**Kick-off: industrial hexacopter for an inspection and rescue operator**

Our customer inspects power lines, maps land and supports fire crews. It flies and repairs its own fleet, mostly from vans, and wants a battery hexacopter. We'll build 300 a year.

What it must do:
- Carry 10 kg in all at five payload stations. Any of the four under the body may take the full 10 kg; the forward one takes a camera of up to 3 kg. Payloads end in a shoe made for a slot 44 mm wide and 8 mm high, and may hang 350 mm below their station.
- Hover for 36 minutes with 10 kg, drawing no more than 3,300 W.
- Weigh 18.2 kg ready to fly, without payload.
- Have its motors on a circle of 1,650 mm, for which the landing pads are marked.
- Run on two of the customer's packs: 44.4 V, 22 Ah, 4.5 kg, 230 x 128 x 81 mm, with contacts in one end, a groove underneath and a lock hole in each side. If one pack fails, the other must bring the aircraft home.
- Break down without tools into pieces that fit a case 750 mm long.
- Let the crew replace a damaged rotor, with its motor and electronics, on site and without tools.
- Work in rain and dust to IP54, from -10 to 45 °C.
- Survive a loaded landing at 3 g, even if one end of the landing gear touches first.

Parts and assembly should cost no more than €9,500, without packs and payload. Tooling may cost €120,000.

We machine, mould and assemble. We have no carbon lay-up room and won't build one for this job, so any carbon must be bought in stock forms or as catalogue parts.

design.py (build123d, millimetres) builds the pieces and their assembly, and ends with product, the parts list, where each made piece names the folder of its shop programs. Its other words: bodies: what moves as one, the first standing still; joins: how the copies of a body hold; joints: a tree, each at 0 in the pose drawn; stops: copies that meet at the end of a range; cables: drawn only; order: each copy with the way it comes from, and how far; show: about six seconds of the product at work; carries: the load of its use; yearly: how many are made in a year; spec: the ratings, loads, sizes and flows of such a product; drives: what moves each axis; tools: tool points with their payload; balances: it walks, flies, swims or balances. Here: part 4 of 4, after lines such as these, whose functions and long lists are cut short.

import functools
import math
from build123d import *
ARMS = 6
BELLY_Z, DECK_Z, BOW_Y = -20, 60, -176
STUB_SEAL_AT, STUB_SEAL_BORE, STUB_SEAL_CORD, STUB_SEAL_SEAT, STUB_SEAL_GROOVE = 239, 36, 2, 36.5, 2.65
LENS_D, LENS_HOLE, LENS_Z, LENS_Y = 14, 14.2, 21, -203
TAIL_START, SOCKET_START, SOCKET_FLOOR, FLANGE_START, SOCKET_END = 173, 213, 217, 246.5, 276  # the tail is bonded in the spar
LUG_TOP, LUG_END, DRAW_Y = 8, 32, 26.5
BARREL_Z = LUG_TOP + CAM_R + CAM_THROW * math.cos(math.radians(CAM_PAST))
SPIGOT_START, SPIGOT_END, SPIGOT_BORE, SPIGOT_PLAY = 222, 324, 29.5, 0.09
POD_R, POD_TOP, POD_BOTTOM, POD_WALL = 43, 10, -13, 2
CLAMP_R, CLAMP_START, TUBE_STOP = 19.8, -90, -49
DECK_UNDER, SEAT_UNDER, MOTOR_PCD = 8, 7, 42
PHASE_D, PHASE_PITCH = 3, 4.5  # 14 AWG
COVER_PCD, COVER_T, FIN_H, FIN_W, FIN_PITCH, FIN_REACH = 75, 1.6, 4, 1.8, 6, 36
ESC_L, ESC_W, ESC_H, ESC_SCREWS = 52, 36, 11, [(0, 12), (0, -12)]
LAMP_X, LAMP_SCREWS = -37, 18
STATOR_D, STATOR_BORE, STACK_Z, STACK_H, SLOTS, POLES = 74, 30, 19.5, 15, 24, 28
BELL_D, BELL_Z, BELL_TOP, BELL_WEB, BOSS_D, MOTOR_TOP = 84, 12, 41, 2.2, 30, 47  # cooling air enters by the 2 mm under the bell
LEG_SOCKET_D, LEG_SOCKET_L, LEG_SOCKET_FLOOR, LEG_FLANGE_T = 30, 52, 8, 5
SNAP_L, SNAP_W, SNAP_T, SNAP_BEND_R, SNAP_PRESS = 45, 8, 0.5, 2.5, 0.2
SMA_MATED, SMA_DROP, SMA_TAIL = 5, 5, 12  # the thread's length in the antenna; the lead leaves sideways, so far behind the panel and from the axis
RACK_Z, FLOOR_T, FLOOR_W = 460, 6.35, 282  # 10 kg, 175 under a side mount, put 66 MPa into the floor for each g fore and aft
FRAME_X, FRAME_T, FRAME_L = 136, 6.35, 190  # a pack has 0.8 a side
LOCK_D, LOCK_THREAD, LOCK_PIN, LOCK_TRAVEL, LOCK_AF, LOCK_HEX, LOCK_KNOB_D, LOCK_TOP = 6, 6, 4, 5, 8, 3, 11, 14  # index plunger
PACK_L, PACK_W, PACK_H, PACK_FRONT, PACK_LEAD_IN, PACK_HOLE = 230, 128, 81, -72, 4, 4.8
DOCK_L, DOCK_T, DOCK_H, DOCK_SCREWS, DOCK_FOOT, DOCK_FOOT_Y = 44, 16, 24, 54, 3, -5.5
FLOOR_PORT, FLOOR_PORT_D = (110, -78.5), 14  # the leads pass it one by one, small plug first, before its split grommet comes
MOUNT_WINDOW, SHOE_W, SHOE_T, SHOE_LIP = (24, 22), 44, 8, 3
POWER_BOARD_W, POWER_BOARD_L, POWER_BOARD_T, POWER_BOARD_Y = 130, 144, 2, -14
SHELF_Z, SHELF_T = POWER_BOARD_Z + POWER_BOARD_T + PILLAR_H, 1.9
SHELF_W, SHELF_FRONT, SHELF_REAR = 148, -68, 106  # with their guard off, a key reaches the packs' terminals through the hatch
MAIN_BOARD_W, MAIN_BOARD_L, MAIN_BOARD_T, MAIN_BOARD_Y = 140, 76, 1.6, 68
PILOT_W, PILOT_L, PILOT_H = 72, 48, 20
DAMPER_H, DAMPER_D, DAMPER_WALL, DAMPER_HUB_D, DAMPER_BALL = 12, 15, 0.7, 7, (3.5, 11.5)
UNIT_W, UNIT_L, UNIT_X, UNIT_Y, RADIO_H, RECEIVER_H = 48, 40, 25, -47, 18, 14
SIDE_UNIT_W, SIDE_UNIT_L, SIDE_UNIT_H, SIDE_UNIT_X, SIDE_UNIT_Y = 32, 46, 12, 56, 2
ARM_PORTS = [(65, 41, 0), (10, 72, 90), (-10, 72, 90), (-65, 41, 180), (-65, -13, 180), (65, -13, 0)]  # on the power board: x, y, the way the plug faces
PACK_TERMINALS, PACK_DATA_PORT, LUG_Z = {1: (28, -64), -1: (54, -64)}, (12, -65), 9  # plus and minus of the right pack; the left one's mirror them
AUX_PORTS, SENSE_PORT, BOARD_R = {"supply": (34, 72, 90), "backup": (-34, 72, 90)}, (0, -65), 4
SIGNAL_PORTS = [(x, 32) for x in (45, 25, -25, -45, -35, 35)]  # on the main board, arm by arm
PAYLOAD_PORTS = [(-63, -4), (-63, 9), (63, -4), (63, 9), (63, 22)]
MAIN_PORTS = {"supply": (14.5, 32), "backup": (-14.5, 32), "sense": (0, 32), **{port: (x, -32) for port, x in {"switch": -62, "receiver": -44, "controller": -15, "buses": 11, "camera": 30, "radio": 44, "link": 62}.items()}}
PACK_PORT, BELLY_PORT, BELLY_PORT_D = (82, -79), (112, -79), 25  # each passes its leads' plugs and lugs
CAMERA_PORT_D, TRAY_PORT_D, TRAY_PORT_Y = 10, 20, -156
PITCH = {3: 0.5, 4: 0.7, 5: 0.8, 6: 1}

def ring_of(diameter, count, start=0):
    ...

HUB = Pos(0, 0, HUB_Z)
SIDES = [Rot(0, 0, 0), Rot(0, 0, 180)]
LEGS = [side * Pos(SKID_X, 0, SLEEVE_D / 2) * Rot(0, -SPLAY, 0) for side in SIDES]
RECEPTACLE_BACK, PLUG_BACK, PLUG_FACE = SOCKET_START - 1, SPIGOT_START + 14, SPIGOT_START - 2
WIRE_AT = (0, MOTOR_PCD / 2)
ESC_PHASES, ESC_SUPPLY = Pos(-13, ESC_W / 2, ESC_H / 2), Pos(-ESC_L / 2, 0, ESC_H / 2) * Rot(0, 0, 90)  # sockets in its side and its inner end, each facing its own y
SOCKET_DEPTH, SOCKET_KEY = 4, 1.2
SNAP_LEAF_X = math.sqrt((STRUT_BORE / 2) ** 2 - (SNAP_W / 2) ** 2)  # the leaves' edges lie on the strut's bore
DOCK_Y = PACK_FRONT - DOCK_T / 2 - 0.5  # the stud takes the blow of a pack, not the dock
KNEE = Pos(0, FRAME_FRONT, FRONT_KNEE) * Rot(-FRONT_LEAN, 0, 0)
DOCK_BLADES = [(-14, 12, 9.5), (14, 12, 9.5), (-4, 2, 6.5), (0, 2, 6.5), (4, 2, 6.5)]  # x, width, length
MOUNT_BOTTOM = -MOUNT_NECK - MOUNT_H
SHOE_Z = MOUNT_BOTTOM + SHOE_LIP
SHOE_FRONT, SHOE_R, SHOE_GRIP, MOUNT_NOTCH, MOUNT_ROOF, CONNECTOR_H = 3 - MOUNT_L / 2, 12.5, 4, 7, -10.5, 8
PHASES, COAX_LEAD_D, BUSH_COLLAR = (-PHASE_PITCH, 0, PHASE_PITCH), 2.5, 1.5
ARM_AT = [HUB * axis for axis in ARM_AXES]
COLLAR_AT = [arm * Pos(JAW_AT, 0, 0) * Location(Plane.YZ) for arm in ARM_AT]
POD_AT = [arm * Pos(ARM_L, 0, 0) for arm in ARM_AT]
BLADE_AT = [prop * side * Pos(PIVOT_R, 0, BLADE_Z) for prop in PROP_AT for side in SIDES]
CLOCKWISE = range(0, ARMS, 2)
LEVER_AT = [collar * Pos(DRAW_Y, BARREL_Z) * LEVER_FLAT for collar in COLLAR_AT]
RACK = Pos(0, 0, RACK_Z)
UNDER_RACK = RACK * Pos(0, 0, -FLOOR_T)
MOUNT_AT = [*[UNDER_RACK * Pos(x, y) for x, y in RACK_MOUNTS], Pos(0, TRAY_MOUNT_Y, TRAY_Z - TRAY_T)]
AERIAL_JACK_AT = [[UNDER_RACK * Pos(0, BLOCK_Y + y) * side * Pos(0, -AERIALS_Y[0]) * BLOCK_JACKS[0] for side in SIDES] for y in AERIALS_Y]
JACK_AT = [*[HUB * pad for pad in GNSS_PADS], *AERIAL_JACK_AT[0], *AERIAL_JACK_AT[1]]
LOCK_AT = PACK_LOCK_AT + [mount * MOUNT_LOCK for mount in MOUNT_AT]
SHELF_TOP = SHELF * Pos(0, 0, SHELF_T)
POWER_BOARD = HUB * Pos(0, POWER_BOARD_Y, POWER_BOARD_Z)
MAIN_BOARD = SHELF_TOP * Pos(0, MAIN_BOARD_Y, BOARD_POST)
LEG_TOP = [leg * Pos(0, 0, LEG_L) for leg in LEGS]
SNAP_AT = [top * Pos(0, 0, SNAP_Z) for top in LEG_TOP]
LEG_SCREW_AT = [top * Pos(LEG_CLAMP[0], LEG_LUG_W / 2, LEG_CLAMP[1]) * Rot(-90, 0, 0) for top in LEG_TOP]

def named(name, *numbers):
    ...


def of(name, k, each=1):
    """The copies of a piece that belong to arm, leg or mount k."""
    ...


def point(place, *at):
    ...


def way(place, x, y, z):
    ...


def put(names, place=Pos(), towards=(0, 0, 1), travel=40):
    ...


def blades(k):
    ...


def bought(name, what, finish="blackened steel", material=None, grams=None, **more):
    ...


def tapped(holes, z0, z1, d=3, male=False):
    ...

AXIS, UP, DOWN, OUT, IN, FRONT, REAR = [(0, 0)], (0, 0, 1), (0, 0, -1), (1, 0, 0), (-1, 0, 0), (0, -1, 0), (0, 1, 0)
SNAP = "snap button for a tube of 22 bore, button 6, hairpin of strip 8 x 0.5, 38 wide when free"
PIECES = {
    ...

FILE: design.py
    **bought("Lead bush", "slit silicone cable bush with collar, for three leads of 3 in a slot of 17 x 7.5", "black rubber", "silicone", 0.8),
    **bought("Spigot seal", "ORING 31.5x1.5", "black rubber"), **bought("Stub seal", f"ORING {STUB_SEAL_BORE}x{STUB_SEAL_CORD}", "black rubber"),
    **bought("Leg snap", SNAP, "stainless steel", "stainless spring steel", 1.8, flexible=True), **bought("Snap button", SNAP, "stainless steel", "stainless spring steel", 2, flexible=True),
    **bought("Hinge pin", "hardened dowel pin 4 m6 x 16, steel, ISO 8734", "steel", "hardened steel", 1.6),
    **bought("Blade washer", "glass-filled PTFE thrust washer 8.2 x 22 x 0.5", "black plastic", "PTFE", 0.35),
    **bought("Blade spring", "wave spring washer 8.4 x 16 x 0.15, three waves, 1.1 free, 50 N a mm", "stainless steel", "stainless spring steel", 0.2, flexible=True),
    **bought("Retainer washer", "large washer M5, 5.3 x 15 x 1.2", "stainless steel", "stainless steel", 1.4),
    **bought("Leg thumb screw", "knurled thumb screw M4 x 12 with a nylon locking patch and a collar, head 16 x 9.5", "blackened steel", "stainless steel", 9, threads=tapped(AXIS, 0, -12, 4, True)),
    **bought("Draw screw", "socket cap screw M4 x 25 with a nylon locking patch, DIN 267-28", "blackened steel", "steel", 3, threads=tapped(AXIS, -5, -25, 4, True)),
    # Screws are set with medium-strength thread locker; they are listed plain
    **{name: {"bought": size, "finish": "blackened steel"} for size, names in {
        "ISO4762 M3x6": ["Dock screw", "Accessory screw"], "ISO4762 M3x12": ["Canopy screw", "Hub screw"], "ISO4762 M3x16": ["Tube clamp screw"],
        "ISO4762 M4x12": ["Stop stud"], "ISO4762 M4x16": ["Leg socket screw"], "ISO4762 M4x25": ["Tray screw"],
        "ISO7380 M3x6": ["Controller screw", "Unit screw", "Board screw", "Deck screw", "Guard screw"], "ISO7380 M3x8": ["Cover screw", "Lamp screw", "Front screw", "Foot screw"],
        "ISO7380 M3x35": ["Tee screw"], "ISO7380 M4x10": ["Motor screw"], "ISO7380 M4x14": ["Antenna base screw"], "ISO7380 M5x10": ["Retainer screw"], "ISO7380 M5x22": ["Pivot screw"],
        "ISO10642 M3x10": ["Nose mount screw"], "ISO10642 M3x12": ["Beam screw", "Mount screw", "Block screw", "Floor screw"], "ISO10642 M5x16": ["Rack bolt"],
        "ISO10511 M3": ["Tee nut", "Standoff nut"], "ISO10511 M4": ["Stud nut"], "ISO2338 3x10": ["Catch pin"], "ISO2338 3x4": ["Key pin", "Locating pin", "Collar pin"], "ISO2338 3x30": ["Leg pin"]}.items() for name in names},
}

ARM_PIECES = {"Arm spigot": 1, "Spigot seal": 1, "Key pin": 1, "Spigot rivet": 1, "Arm plug": 1, "Arm tube": 1, "Motor mount": 1, "Tube clamp screw": 4, "Locating pin": 2, "Pod cover": 1, "Pod seal": 1, "Cover screw": 4,
              "Speed controller": 1, "Controller screw": 2, "Navigation lamp": 1, "Lamp screw": 2, "Motor base": 1, "Motor screw": 4, "Lead bush": 1, "Stator": 1, "Bearing outer ring": 2, "Bearing spacer": 1}
ROTOR_PIECES = {"Motor bell": 1, "Magnet ring": 1, "Motor shaft": 1, "Bearing inner ring": 2, "Bearing sleeve": 1, "Retainer washer": 1, "Retainer screw": 1, "Fan cap": 1,
                "Hub plate": 1, "Hub screw": 4, "Hub bridge": 1, "Pivot bush": 2, "Blade washer": 4, "Blade spring": 2, "Pivot screw": 2}
LEG_PIECES = {"Leg strut": 1, "Leg snap": 1, "Skid tee": 1, "Tee screw": 1, "Tee nut": 1, "Skid tube": 1, "Skid sleeve": 2}
LEVER_OPEN, BLADE_FOLD = 181.3, 128  # where the lever meets the lug, and a blade its stop
ARM_PULL, LEG_PULL = 70, 50
THUMB_OFF = 18  # turns until a leg's screw is off its thread
SNAP_IN = 6  # degrees that a leg's snap button is pressed, until it is inside the strut

bodies, joints, stops, drives = {"frame": ["Fuselage-1"]}, [], [], []
joins = [*[[nut, "Fuselage-1", "crimp"] for nut in of("Rivet nut M3", 0, 8)],
         ["Hardpoint-1", "Spar-1", "glue"], ["Hardpoint-2", "Spar-4", "glue"], ["Camera-1", "Nose cap-1", "glue"], ["Hatch gasket-1", "Fuselage-1", "glue"], ["Breather-1", "Fuselage-1", "snap"],
         *[[f"Payload connector-{n}", f"Payload mount-{n}", "glue"] for n in range(1, 6)], *[[guard, "Rack front-1", "glue"] for guard in of("Edge guard", 0, 2)], ["Thermal pad-1", "Avionics deck-1", "glue"]]
for k, n in enumerate(range(1, ARMS + 1)):
    bodies[f"lever {n}"] = [f"Clamp lever-{n}", f"Catch pin-{n}"]
    bodies[f"arm {n}"] = [copy for name, each in ARM_PIECES.items() for copy in of(name, k, each)]
    bodies[f"rotor {n}"] = [copy for name, each in ROTOR_PIECES.items() for copy in of(name, k, each)]
    joints += [{"name": f"clamp {n}", "type": "hinge", "on": "frame", "moves": f"lever {n}", "at": point(COLLAR_AT[k], DRAW_Y, BARREL_Z, 0), "axis": way(ARM_AT[k], *IN),
                "range": [0, LEVER_OPEN], "holds_by": [f"Clamp lever-{n}", f"Upper jaw-{n}"]},
               {"name": f"arm plug {n}", "type": "slide", "on": "frame", "moves": f"arm {n}", "at": point(ARM_AT[k], SOCKET_END, 0, 0), "axis": way(ARM_AT[k], *OUT),
                "range": [0, ARM_PULL], "comes_out": True, "after": {f"clamp {n}": 120}, "holds_by": [f"Arm spigot-{n}", f"Arm socket-{n}"]},
               {"name": f"rotor {n}", "type": "hinge", "on": f"arm {n}", "moves": f"rotor {n}", "at": point(POD_AT[k], 0, 0, MOTOR_TOP), "axis": way(POD_AT[k], *UP)}]
    drives.append({"joint": f"rotor {n}", "by": [f"Stator-{n}", f"Magnet ring-{n}"], "rated": 2.2, "peak": 3.5, "speed": 19500})  # direct drive: 0.095 N m an ampere, 3250 rpm at 36 V
    stops += [{"joint": f"clamp {n}", "at": at, "between": [f"Clamp lever-{n}", f"Upper jaw-{n}"]} for at in (0, LEVER_OPEN)]
    stops.append({"joint": f"arm plug {n}", "at": 0, "between": [f"Arm spigot-{n}", f"Arm socket-{n}"]})
    for i, (letter, blade) in enumerate(zip("ab", blades(k))):
        bodies[f"blade {n}{letter}"] = [blade]
        joints.append({"name": f"fold {n}{letter}", "type": "hinge", "on": f"rotor {n}", "moves": f"blade {n}{letter}", "at": point(BLADE_AT[2 * k + i]), "axis": way(POD_AT[k], *UP),
                       "range": [-BLADE_FOLD, BLADE_FOLD], "holds_by": [blade, f"Blade washer-{4 * k + 2 * i + 2}"]})
    joins += [[f"Spar-{n}", "Centre hub-1", "glue"], [f"Arm socket-{n}", f"Spar-{n}", "glue"], [f"Catch pin-{n}", f"Clamp lever-{n}", "press"],
              *[[f"{place} rivet-{n}", wall, "crimp"] for place, walls in (("Hub", ["Centre hub-1", f"Spar-{n}"]), ("Socket", [f"Spar-{n}", f"Arm socket-{n}"]),
                                                                         ("Spigot", [f"Arm tube-{n}", f"Arm spigot-{n}"])) for wall in walls],
              *[[f"Stub seal-{n}", seat, "press"] for seat in (f"Arm socket-{n}", "Fuselage-1")],  # squeezed by a quarter, the rubber carries the shell and lets it creep
              [f"Arm receptacle-{n}", f"Arm socket-{n}", "glue"], [f"Hinge pin-{n}", f"Upper jaw-{n}", "press"],
              [f"Collar pin-{n}", f"Lower jaw-{n}", "press"], *[[inner, f"Motor shaft-{n}", "press"] for inner in of("Bearing inner ring", k, 2)],
              [f"Arm spigot-{n}", f"Arm tube-{n}", "glue"], [f"Arm plug-{n}", f"Arm spigot-{n}", "glue"], [f"Key pin-{n}", f"Arm spigot-{n}", "press"],
              [f"Motor mount-{n}", f"Arm tube-{n}", "clamp"], *[[pin, f"Motor mount-{n}", "press"] for pin in of("Locating pin", k, 2)],
              [f"Stator-{n}", f"Motor base-{n}", "glue"], [f"Lead bush-{n}", f"Motor mount-{n}", "press"], *[[outer, f"Motor base-{n}", how] for outer, how in zip(of("Bearing outer ring", k, 2), ("glue", "press"))],
              [f"Pod seal-{n}", f"Pod cover-{n}", "glue"], [f"Fan cap-{n}", f"Motor bell-{n}", "glue"], [f"Magnet ring-{n}", f"Motor bell-{n}", "glue"], [f"Motor shaft-{n}", f"Motor bell-{n}", "press"]]
for k, n in enumerate((1, 2)):
    bodies[f"leg {n}"] = [copy for name, each in LEG_PIECES.items() for copy in of(name, k, each)]
    bodies[f"pack {n}"], bodies[f"thumb screw {n}"], bodies[f"snap button {n}"] = [f"Battery-{n}"], [f"Leg thumb screw-{n}"], [f"Snap button-{n}"]
    joints += [{"name": f"leg clamp {n}", "type": "screw", "on": "frame", "moves": f"thumb screw {n}", "at": point(LEG_SCREW_AT[k]), "axis": way(LEG_SCREW_AT[k], *UP),
                "pitch": PITCH[4], "range": [0, 360 * THUMB_OFF], "comes_out": True},
               {"name": f"leg plug {n}", "type": "slide", "on": "frame", "moves": f"leg {n}", "at": point(LEG_TOP[k], 0, 0, -LEG_SOCKET_L), "axis": way(LEGS[k], *DOWN),
                "range": [0, LEG_PULL], "comes_out": True, "after": {f"leg clamp {n}": 360, f"leg snap {n}": SNAP_IN},
                "holds_by": [f"Leg strut-{n}", f"Leg socket-{n}"]},  # pulled with the aircraft held off the floor
               {"name": f"leg snap {n}", "type": "hinge", "on": f"leg {n}", "moves": f"snap button {n}", "at": point(SNAP_AT[k], SNAP_T - SNAP_LEAF_X, 0, -SNAP_L), "axis": way(SNAP_AT[k], *REAR),
                "range": [0, SNAP_IN], "flexes": f"Leg snap-{n}"},
               {"name": f"pack slide {n}", "type": "slide", "on": "frame", "moves": f"pack {n}", "at": point(RACK, (1 - 2 * k) * FRAME_X / 2, 0, PACK_H / 2), "axis": [0, 1, 0],
                "range": [0, FRAME_L / 2 - PACK_FRONT + 12], "comes_out": True, "after": {f"pack lock {n}": LOCK_TRAVEL}, "holds_by": [f"Lock plunger-{n}", f"Battery-{n}"]}]
    stops.append({"joint": f"pack slide {n}", "at": 0, "between": [f"Battery-{n}", f"Stop stud-{n}"]})
    joins += [*[[rivet, wall, "crimp"] for rivet in of("Hardpoint rivet", k, 2) for wall in (f"Hardpoint-{n}", f"Spar-{3 * k + 1}")],
              [f"Leg snap-{n}", f"Leg strut-{n}", "snap"], [f"Leg pin-{n}", f"Leg socket-{n}", "press"], [f"Leg strut-{n}", f"Skid tee-{n}", "glue"], [f"Skid tube-{n}", f"Skid tee-{n}", "glue"],
              *[[sleeve, f"Skid tube-{n}", "press"] for sleeve in of("Skid sleeve", k, 2)]]
for n, at in enumerate(LOCK_AT, 1):  # pulled, the pin clears the pack or the payload's shoe; its spring puts it back
    bodies[f"plunger {n}"] = [f"Lock plunger-{n}"]
    joints.append({"name": f"pack lock {n}" if n <= 2 else f"payload lock {n - 2}", "type": "slide", "on": "frame", "moves": f"plunger {n}", "at": point(at), "axis": way(at, *UP),
                   "range": [0, LOCK_TRAVEL], "holds_by": [f"Lock plunger-{n}", f"Lock body-{n}"]})


def lock_step(n):
    return put([f"Lock body-{n}", f"Lock plunger-{n}"], LOCK_AT[n - 1], UP, 15)


def jack_steps(n):
    return [put([f"Coax jack-{n}"], JACK_AT[n - 1], DOWN, 30), put([f"Coax nut-{n}"], JACK_AT[n - 1], UP, 15)]


def arm_steps(k):
    """Motor, tube, cover and propeller of one arm, built aside."""
    n, pod = k + 1, POD_AT[k]
    step = lambda name, towards, each=1, travel=40: put(of(name, k, each), pod, towards, travel)
    lower, upper = zip(of("Bearing inner ring", k, 2), of("Bearing outer ring", k, 2))
    washers = of("Blade washer", k, 4)
    return [
        {"group": f"bell {n}", "steps": [{"put": of("Motor bell", k)}, step("Magnet ring", DOWN), step("Motor shaft", UP)]},
        {"group": f"motor {n}", "steps": [{"put": of("Motor base", k)}, put(list(upper), pod, DOWN), step("Bearing spacer", DOWN), step("Bearing sleeve", DOWN), put(list(lower), pod, DOWN), step("Stator", UP),
                                          put([f"@bell {n}"], pod), step("Retainer washer", DOWN), step("Retainer screw", DOWN)]},
        {"group": f"tube {n}", "steps": [{"put": of("Arm spigot", k)}, step("Key pin", (0, 1, 0)), step("Spigot seal", IN), step("Arm plug", IN), step("Arm tube", OUT, travel=60), step("Spigot rivet", DOWN)]},
        {"group": f"cover {n}", "steps": [{"put": of("Pod cover", k)}, step("Pod seal", UP), step("Speed controller", UP), step("Controller screw", DOWN, 2), step("Navigation lamp", DOWN), step("Lamp screw", UP, 2)]},
        {"group": f"arm {n}", "steps": [{"put": of("Motor mount", k)}, put([f"@motor {n}"], pod), step("Motor screw", DOWN, 4), step("Lead bush", DOWN), put([f"@tube {n}"], pod, IN, 60), step("Locating pin", UP, 2),
                                        step("Tube clamp screw", UP, 4), put([f"@cover {n}"], pod, DOWN), step("Cover screw", DOWN, 4), step("Fan cap", UP), step("Hub plate", UP),
                                        step("Hub screw", UP, 4), step("Pivot bush", UP, 2), step("Blade spring", UP, 2), put(washers[::2], pod), put(blades(k), pod), put(washers[1::2], pod),
                                        step("Hub bridge", UP), step("Pivot screw", UP, 2)]}]


def spar_steps(k):
    """A spar with its socket, and the receptacle with its leads, goes in through the stub."""
    n, arm = k + 1, ARM_AT[k]
    return [{"group": f"spar {n}", "steps": [{"put": of("Arm socket", k)}, put(of("Stub seal", k), arm, IN, 75), put(of("Arm receptacle", k), arm, OUT, 80), put(of("Spar", k), arm, IN, 50),
                                             put(of("Socket rivet", k), arm, REAR)]},
            put([f"@spar {n}"], arm, OUT, 220), put(of("Hub rivet", k), arm, UP, 60),
            put(of("Upper jaw", k), arm), put(of("Lower jaw", k), arm, DOWN), put(of("Collar pin", k), arm, DOWN), put(of("Hinge pin", k), arm, OUT)]


def lever_steps(k):
    n, arm = k + 1, ARM_AT[k]
    return [{"group": f"lever {n}", "steps": [{"put": of("Clamp lever", k)}, put(of("Catch pin", k), LEVER_AT[k], REAR), put(of("Clamp barrel", k), arm, OUT)]},
            put([f"@lever {n}"], LEVER_AT[k], REAR), put(of("Draw screw", k), arm, DOWN)]


def leg_steps(k):
    n, leg = k + 1, LEGS[k]
    front, rear = of("Skid sleeve", k, 2)
    return [{"group": f"leg {n}", "steps": [{"put": of("Skid tee", k)}, put(of("Skid tube", k), leg, (0, 1, 0), 270), put(of("Leg strut", k), leg), put(of("Leg snap", k) + of("Snap button", k), leg, UP, 65), put(of("Tee screw", k), leg, (0, -1, 0)),
                                            put(of("Tee nut", k), leg, (0, 1, 0)), put([front], leg, (0, 1, 0), 110), put([rear], leg, (0, -1, 0), 110)]},
            put([f"@leg {n}"], leg, DOWN, 60), put(of("Leg thumb screw", k), leg, (0, 1, 0), 20)]


def pad_steps(k):
    """The leg socket's screws hold the hardpoint until its spar is in."""
    n = k + 1
    return [{"put": of("Hardpoint", k), "path": [way(SIDES[k], -130, 0, 0), [0, 0, 90]]},
            {"group": f"leg socket {n}", "steps": [{"put": of("Leg socket", k)}, put(of("Leg pin", k), LEGS[k], REAR)]},
            put([f"@leg socket {n}"], LEGS[k], DOWN), put(of("Leg socket screw", k, 4), LEGS[k], DOWN, 20)]


def antenna_steps(k):
    """The hardpoint is riveted and its glue injected through the antenna's port, which the base then closes."""
    n = k + 1
    return [put(of("Hardpoint rivet", k, 2)), {"group": f"antenna base {n}", "steps": [{"put": of("Antenna base", k)}, *jack_steps(n)]},
            put([f"@antenna base {n}"]), put(of("Antenna base screw", k, 4)), put(of("Satellite antenna", k))]


# Every lead is in the open hull before its socket comes, and the canopy closes last
order = [
    {"put": ["Fuselage-1"]}, put(of("Rivet nut M3", 0, 6) + ["Breather-1"]), put(named("Rivet nut M3", 7, 8) + ["Small grommet-1"], towards=FRONT),
    put(of("Large grommet", 0, 4) + ["Tray grommet-1"], towards=DOWN),
    *[step for k in range(2) for step in pad_steps(k)], put(["Centre hub-1"], travel=90), *[step for k in range(ARMS) for step in spar_steps(k)],
    *[step for k in range(2) for step in antenna_steps(k)],
    *[{"group": f"mount {n}", "steps": [{"put": [f"Payload mount-{n}"]}, put([f"Payload connector-{n}"]), lock_step(n + 2)]} for n in range(1, 6)],
    *[{"group": f"block {n}", "steps": [{"put": [f"Aerial block-{n}"]}, *jack_steps(n + 2), *jack_steps(n + 4)]} for n in (1, 2)],
    {"group": "rack", "steps": [
        {"put": ["Rack floor-1"]}, put(of("Stop stud", 0, 2)), put(of("Stud nut", 0, 2), towards=DOWN), put(of("Rack frame", 0, 3)), put(of("Floor screw", 0, 9), towards=DOWN),
        *[put([f"@mount {n}"], towards=DOWN) for n in range(1, 5)], put(of("Mount screw", 0, 16), travel=100),
        *[put([f"@block {n}"], towards=DOWN) for n in (1, 2)], put(of("Block screw", 0, 4), travel=100), put(of("Floor grommet", 0, 2)),
        put(of("Battery dock", 0, 2), travel=100), put(of("Dock screw", 0, 4), travel=100), put(["Rack front-1"]), put(of("Front screw", 0, 3), KNEE, FRONT), put(of("Foot screw", 0, 3), towards=FRONT), put(of("Edge guard", 0, 2), KNEE),
        put(["Nose beam-1", "Rack beam-1"]), put(of("Beam screw", 0, 12)), put(["Accessory screw-1"], towards=OUT)]},
    put(["@rack"], towards=DOWN, travel=20), put(of("Rack bolt", 0, 4), towards=DOWN, travel=25),
    {"group": "tray", "steps": [{"put": ["Nose tray-1"]}, put(["@mount 5"], towards=DOWN), put(of("Nose mount screw", 0, 4))]},
    put(of("Tray cheek", 0, 2), towards=DOWN), put(["@tray"], towards=DOWN, travel=20), put(of("Tray screw", 0, 4), towards=DOWN),
    *[put([f"{name}-{k + 1}"], at[k], UP, 15) for name, at in zip(("Video aerial", "Link aerial"), AERIAL_JACK_AT) for k in range(2)],
    *[step for k in range(2) for step in leg_steps(k)],
    {"group": "nose", "steps": [{"put": ["Nose cap-1"]}, put(["Camera-1"], towards=REAR, travel=50)]}, put(["@nose"], towards=FRONT), put(named("Canopy screw", 7, 8), towards=FRONT),
    put(of("Floor standoff", 0, 4), travel=70), put(["Power board-1"]), put(of("Deck pillar", 0, 4)),
    {"group": "avionics", "steps": [
        {"put": ["Avionics deck-1"]}, put(named("Board standoff", 3, 4)), put(of("Standoff nut", 0, 2), towards=DOWN),
        {"group": "controller", "steps": [{"put": ["Flight controller-1"]}, put(of("Damper", 0, 4), towards=DOWN)]},
        put(["@controller"]), put(["Radio-1", "RTK receiver-1", "Link radio-1", "Ethernet switch-1"]), put(of("Unit screw", 0, 12), towards=DOWN)]},
    put(["@avionics"]), put(of("Deck screw", 0, 2) + of("Board standoff", 0, 2)), put(["Thermal pad-1"]), put(["Main board-1"]), put(of("Board screw", 0, 4)), put(["Terminal guard-1"]), put(of("Guard screw", 0, 2)),
    put(["Hatch gasket-1"]), {"group": "canopy", "steps": [{"put": ["Canopy-1"]}, put(["Front port plug-1", "Rear port plug-1"])]}, put(["@canopy"], travel=70), put(of("Canopy screw", 0, 6), travel=50),
    *[step for k in range(ARMS) for step in [*arm_steps(k), put([f"@arm {k + 1}"], ARM_AT[k], OUT, 80), *lever_steps(k)]],
    put(of("Battery", 0, 2), towards=REAR, travel=190), lock_step(1), lock_step(2),
]


def cable(d, colour, body, *points):
    """A lead through these points; at each it heads from the one before to the one after."""
    run = [Vector(p) for p in points]
    heads = [((here - before).normalized() if here != before else Vector()) + ((after - here).normalized() if here != after else Vector()) for before, here, after in zip([run[0], *run], run, [*run[1:], run[-1]])]
    return {"d": d, "finish": f"{colour} rubber", "through": [[body, list(p), [round(v, 4) for v in head.normalized()]] for p, head in zip(run, heads)]}


def hub(x, y, z):
    return point(HUB, x, y, z)


def from_main(port, dx=0):
    return [point(MAIN_BOARD, port[0] + dx, port[1], MAIN_BOARD_T + z) for z in (2, 9)]


def round_hub(radius, azimuth, aside, z):
    return point(HUB * Rot(0, 0, azimuth), radius, aside, z)


def to_power(port, pole):
    """A lead comes from under the power board and loops back into its plug."""
    mouth = POWER_BOARD * Pos(port[0], port[1], POWER_BOARD_T + 4) * Rot(0, 0, port[2])
    return [point(mouth, out, 3.6 * pole, z) for out, z in ((18, -21), (32, -18), (36, -8), (26, 0), (-3, 0))]


def behind_deck(x, port):
    """Up between the deck and the hatch's edge, and over into a socket of the main board."""
    return [hub(x, 96, 30), *[hub(x, SHELF_REAR + 3, z) for z in (44, 60, 70)], point(MAIN_BOARD, (x + port[0]) / 2, port[1] + 4, 19), *from_main(port)[::-1]]


def down_to_rack(side, lane):
    """From the fuselage through the belly and floor grommets, to under the rack."""
    u, v = ring_of(7.2, 6)[lane]
    return [hub(side * (BELLY_PORT[0] + u), BELLY_PORT[1] + v, z) for z in (10, BELLY_Z - 6)] + [point(RACK, side * (FLOOR_PORT[0] + u), FLOOR_PORT[1] + v, z) for z in (16, 6, -2, -FLOOR_T - 2.24)]


def over_the_bow(x, y, side, lane):
    """From the front of a unit on the deck, along the roof of the terminals' guard and down beside it, to above a belly grommet."""
    z, row = SHELF_Z + 5.5 + 3 * (lane % 2), -76 - 2 * lane
    roof = [hub((x + side * 12) * (1 - t) + side * 64 * t, row, z) for t in (0, 0.1, 0.9, 1)] if side * x < 50 else []
    return [hub(x, y, SHELF_Z + 8), hub(x, SHELF_FRONT - 2, SHELF_Z + 8), *roof, hub(side * 79, row + 2, 52), hub(side * 104, row, 36)]


def into_jack(jack):
    return [point(jack, -out, 0, -SMA_DROP) for out in (SMA_TAIL + 3, SMA_TAIL)]


def to_dock(side, x, aside):
    return [*[hub(side * (PACK_PORT[0] + x), PACK_PORT[1], z) for z in (-6, BELLY_Z - 12)], *[point(RACK, side * (FRAME_X / 2 + aside), DOCK_Y, z) for z in (DOCK_H + 10, DOCK_H)]]


def along_arm(k, aside):
    """From the arm's plug, in waves through the tube, and through the wire way into the speed controller's inner end."""
    waves = [point(ARM_AT[k], s, aside, 10 * (-1) ** i) for i, s in enumerate(range(370, 720, 38))]
    return [*[point(ARM_AT[k], s, aside, 0) for s in (PLUG_BACK, SPIGOT_END + 10)], *waves, *[point(POD_AT[k], x, aside, z) for x, z in ((-80, 0), (TUBE_STOP, -2))],
            *[point(POD_AT[k] * Pos(0, 0, POD_BOTTOM) * ESC_SUPPLY, aside, y, 0) for y in (2, -SOCKET_DEPTH)]]


def under_rack(mount, side, lane, aside):
    z = -3 - 3.6 * (lane // 4)
    return [*down_to_rack(side, lane), *[point(UNDER_RACK, side * (110 + aside), y, z - 2) for y in (-66, -46)], point(mount, side * 16, 38 + 2 * aside, z), *into_mount(mount, side * aside)]


def to_tray(aside):
    return [hub(aside, TRAY_PORT_Y + 14, 8), *[hub(aside, TRAY_PORT_Y, z) for z in (-12, BELLY_Z - 10)], *into_mount(MOUNT_AT[4], aside)]


def into_mount(mount, aside):
    return [point(mount, aside, y, z) for y, z in ((26, -3.5), (19, -3.5), (11, -3.5), (0, SHOE_Z + SHOE_T + CONNECTOR_H))]


# Supply rails
#     -> a shunt and an ideal diode for each pack, so that neither charges the other and an empty dock is dead -> bus, with surge diodes and capacitors
#     Each pack's path bears 150 A. The flight controller holds a pack to that, which leaves a single one 1.4 times the loaded weight in thrust
#   44.4 V: power board -> two feeds, each with its own fuse, leads and series of plug, so that they can't be swapped -> main board -> four converters, each behind a fuse of its own:
#     backup feed, 3 A, JST XA: 5 V to the flight controller's first input, and through a fuse to the link radio
#     supply feed, 8 A, Micro-Fit: 5 V to its second input, and through a fuse to the RTK receiver; 12 V (radio, camera, Ethernet switch); 24 V 4 A for the payloads
#   24 V: each mount has a 3 A fuse and a switch, which the flight controller closes only for a payload that is set up; an empty mount is dead
# Signals
#   each pack's current and volts -> main board -> flight controller, which doesn't arm unless both packs answer, lie within 0.5 V of each other and share the load
#   three separate CAN buses: the packs' data, the RTK receiver, the payloads; serial lines to both radios; the camera's video to the radio
#   Ethernet: each mount -> switch -> radio, for the payloads' pictures
#   flight controller -> main board -> twisted pair to each speed controller; a controller stops its motor when disarmed or when this signal is lost
#   satellite antennas -> RTK receiver, video aerials -> radio, link aerials -> link radio, by coaxial leads; the motors have no brakes or encoders
# Pairs and multi-core leads are drawn as one cable. The sealant that beds the leads in their grommets and seals the tubes in their mounts is not drawn
POLES_AND_COLOURS, SUPPLY_AND_DATA = ((1, "red"), (-1, "black")), ((-2.2, "red"), (0, "grey"), (2.2, "black"))
VALLEYS = [(30, 0), (90, -8), (90, 8), (150, 0), (210, 0), (330, 0)]  # between two spars, where each arm's pair leaves the hub: azimuth, offset

PHASE_LOOPS = [[(-13, 31, -10), (0, 37, -10), (13, 32, -10), (11, 23, -9.5), (0, 21, -5)], [(-9, 30, -7), (2, 35, -6.5), (14, 31, -6.5), (13, 23, -6), (3.5, 21, -2.5)],
               [(-5, 28, -4), (4, 33, -3), (15, 30, -3), (15, 23, -2.5), (7, 21, 0)]]
cables = []
for k, arm in enumerate(ARM_AT):
    pod, link, (valley, aside), port = POD_AT[k], f"arm {k + 1}", VALLEYS[k], SIGNAL_PORTS[k]
    esc = pod * Pos(0, 0, POD_BOTTOM)
    # The cover comes down 45 mm with its plugs in: the phases have a loop beside the speed controller, and the other leads waves in the tube. No lead lies over the controller
    for pole, colour in POLES_AND_COLOURS:
        cables += [cable(3.5, colour, "frame", *[point(arm, s, 2 * pole, z) for s, z in ((RECEPTACLE_BACK, 0), (32, 0), (17, 11))], round_hub(27, (valley + 360 / ARMS * k) / 2, 2 * pole, 28),
                         round_hub(48, valley, aside + 2 * pole, 28), round_hub(66, valley, aside + 2 * pole, 23), *to_power(ARM_PORTS[k], pole)),
                   cable(3.5, colour, link, *along_arm(k, 2.5 + 2 * pole))]
    lane, level = math.copysign(1.4, port[0]), 21 + 2.5 * (abs(port[0]) // 10)
    cables += [cable(2.5, "white", "frame", *[point(arm, s, 0, z) for s, z in ((RECEPTACLE_BACK, -5), (50, -5), (24, -5), (8, 10))], *[hub(lane, y, level - down) for y, down in ((14, 2), (26, 0), (52, 0), (72, 4))],
                     *behind_deck(port[0] - math.copysign(13, port[0]), port)),
               cable(2.5, "white", link, *along_arm(k, -4)),
               *[cable(PHASE_D, "black", link, *[point(esc * ESC_PHASES, x, v, 0) for v in (-SOCKET_DEPTH, 3)], *[point(pod, *at) for at in loop],
                       *[point(pod, WIRE_AT[0] + x, WIRE_AT[1], z) for z in (SEAT_UNDER - BUSH_COLLAR - 1, POD_TOP, STACK_Z - 1)]) for x, loop in zip(PHASES, PHASE_LOOPS)],
               cable(1.6, "grey", link, *[point(pod, x, y, z) for x, y, z in ((-ESC_L / 2, -12, -7.5), (-31, -11, -7.5), (LAMP_X, -5, -7), (LAMP_X, 0, -11), (LAMP_X, 0, POD_BOTTOM - COVER_T))])]
for k, side in enumerate((1, -1)):
    for pole, colour in POLES_AND_COLOURS:
        x, y = PACK_TERMINALS[pole]
        lane = -side * pole  # both docks have their plus to the left
        cables.append(cable(6, colour, "frame", *[point(POWER_BOARD, side * x, y + v, POWER_BOARD_T + LUG_Z) for v in (0, -15)], hub(side * (60 - 7 * pole), -112 - 5 * pole, 39),
                            hub(side * 77, -106 - 5 * pole, 33), hub(side * (85 + 3 * lane), -95 - 4 * pole, 19 - 3 * pole), *to_dock(side, 0.5 + 3.3 * lane, DOCK_BLADES[1][0] * lane)))
    cables += [cable(2.5, "grey", "frame", *[point(POWER_BOARD, side * (PACK_DATA_PORT[0] + u), PACK_DATA_PORT[1] + v, POWER_BOARD_T + z) for u, v, z in ((0, 0, 2), (0, 0, 6), (2, -12, 14))],
                     hub(side * 30, -112, 49), hub(side * 72, -116, 46), hub(side * 90, -96, 24), hub(side * 80, -74, 6), *to_dock(side, -7.5, 0)),
               cable(COAX_LEAD_D, "black", "frame", *into_jack(JACK_AT[k])[::-1], hub(side * 140, 0, 35), hub(side * 96, -40, 45), hub(side * 78, -60, 55), hub(side * 62, -76, 62), hub(-UNIT_X + side * 22, -83, 62),
                     *[hub(-UNIT_X + side * 10, UNIT_Y - UNIT_L / 2 - out, SHELF_Z + 8) for out in (7, 0)]),
               cable(COAX_LEAD_D, "black", "frame", *over_the_bow(UNIT_X + side * 10, UNIT_Y - UNIT_L / 2, side, 0), *down_to_rack(side, 0), point(UNDER_RACK, side * 117, -79, -12), *into_jack(AERIAL_JACK_AT[0][k])),
               cable(COAX_LEAD_D, "black", "frame", *over_the_bow(SIDE_UNIT_X + 10 + side * 3, SIDE_UNIT_Y - SIDE_UNIT_L / 2, side, 1), *down_to_rack(side, 1),
                     point(UNDER_RACK, side * 113, -68, -9), point(UNDER_RACK, side * 114, -52, -13), *into_jack(AERIAL_JACK_AT[1][k]))]
SWITCH_FRONT = SIDE_UNIT_Y - SIDE_UNIT_L / 2
for i, (mount, port, side, lane) in enumerate(zip(MOUNT_AT, PAYLOAD_PORTS, (-1, -1, 1, 1), (2, 4, 2, 4))):
    cables += [cable(3.5, "grey", "frame", *from_main(port), point(MAIN_BOARD, side * 71, port[1] - 8, 18), hub(side * 78, MAIN_BOARD_Y + port[1] - 18, 62), hub(side * 82, MAIN_BOARD_Y + port[1] - 28, 46),
                     hub(side * (104 + 2 * lane), 0, 36), hub(side * (106 + lane), -62, 30), *under_rack(mount, side, lane, -1.7)),
               cable(3, "blue", "frame", *over_the_bow(-71 + 3.2 * i, SWITCH_FRONT, side, lane + 1), *under_rack(mount, side, lane + 1, 1.7))]
cables += [
    cable(3.5, "grey", "frame", *from_main(PAYLOAD_PORTS[4]), hub(68, 80, 80), hub(76, 40, 74), hub(76, -56, 68), hub(52, -84, 65), hub(14, -86, 60), hub(7, -94, 48), hub(4, -112, 36), *to_tray(1.7)),
    cable(3, "blue", "frame", hub(-58.2, SWITCH_FRONT, SHELF_Z + 8), hub(-58.2, SHELF_FRONT - 4, SHELF_Z + 8), hub(-44, -87, 59), hub(-15, -88, 56), hub(-7, -96, 47), hub(-4, -114, 34), *to_tray(-1.7)),
    cable(3, "blue", "frame", *[point(SHELF_TOP, x, y, z) for x, y, z in ((-50, -14, SIDE_UNIT_H), (-48, -18, 20), (-30, -30, 26), (0, -34, 26), (4, -36, RADIO_H))]),
    cable(3, "grey", "frame", *from_main(MAIN_PORTS["camera"]), hub(31, 28, 84), hub(30, -20, 86), hub(8, -60, 78), hub(0, -82, 66), hub(0, -91, 51), hub(0, -110, 36), hub(0, -160, LENS_Z), hub(0, LENS_Y + 20, LENS_Z)),
    *[cable(2, colour, "frame", *from_main(MAIN_PORTS[port], dx), point(SHELF_TOP, MAIN_PORTS[port][0] + dx, 27, 26), point(SHELF_TOP, x + dx, y + 8, 26), *[point(SHELF_TOP, x + dx, y, top + z) for z in (4, 0)])
      for port, x, y, top in (("radio", 45, -34, RADIO_H), ("receiver", -44, -34, RECEIVER_H), ("link", 60, 8, SIDE_UNIT_H), ("switch", -60, 8, SIDE_UNIT_H)) for dx, colour in SUPPLY_AND_DATA],
    *[cable(2, colour, "frame", *from_main(MAIN_PORTS[port], dx), point(SHELF_TOP, MAIN_PORTS[port][0] + dx, 35, 28), point(SHELF_TOP, (MAIN_PORTS[port][0] + x) / 2 + dx, 27, 35),
            *[point(SHELF_TOP, x + dx, 18, DAMPER_H + PILOT_H - 8 + z) for z in (5, 0)])
      for port, x in (("controller", -27), ("buses", 24)) for dx, colour in SUPPLY_AND_DATA],
    cable(3, "grey", "frame", *[point(POWER_BOARD, SENSE_PORT[0], SENSE_PORT[1] + y, POWER_BOARD_T + z) for y, z in ((0, 2), (0, 5), (8, 10), (20, 10), (135, 10), (155, 2))], *behind_deck(0, MAIN_PORTS["sense"])),
    *[cable(2.5, colour, "frame", *[point(POWER_BOARD, x + 1.5 * pole, y + out, POWER_BOARD_T + 3) for out in (-3, 14)],
            *behind_deck(x / 2 + 1.5 * pole, (MAIN_PORTS[feed][0] + 1.5 * pole, MAIN_PORTS[feed][1]))) for feed, (x, y, _) in AUX_PORTS.items() for pole, colour in POLES_AND_COLOURS],
]


def spin(turns):
    return {f"rotor {k + 1}": 360 * turns * (-1 if k in CLOCKWISE else 1) for k in range(ARMS)}


def fold(angle):
    """The blades trail their rotor by this angle."""
    return {f"fold {k + 1}{letter}": angle * (1 if k in CLOCKWISE else -1) for k in range(ARMS) for letter in "ab"}


product = {
    "name": "Industrial hexacopter",
    "yearly": 300,
    "pieces": PIECES,
    "bodies": bodies,
    "joins": joins,
    "joints": joints,
    "stops": stops,
    "drives": drives,
    "balances": True,
    "tools": [{"on": "Payload mount-2", "at": point(MOUNT_AT[1], 0, 0, MOUNT_BOTTOM), "payload_kg": 10}],
    "carries": [{"on": of("Payload mount", 0, 5), "newtons": 98}],  # 10 kg in all, on any one mount of the rack; the nose mount takes a camera of up to 3 kg
    "cables": cables,
    "order": order,
    "show": [{"move": fold(90), "seconds": 1}, {"light": True, "seconds": 0.4}, {"move": spin(1) | fold(0), "seconds": 1.6}, {"move": spin(8), "seconds": 3, "steady": True}, {"move": spin(9), "seconds": 1}],
    "spec": {"grams": 18200, "volts": 44.4, "watts": 3300, "ip": 54, "run_hours": 0.6},
}
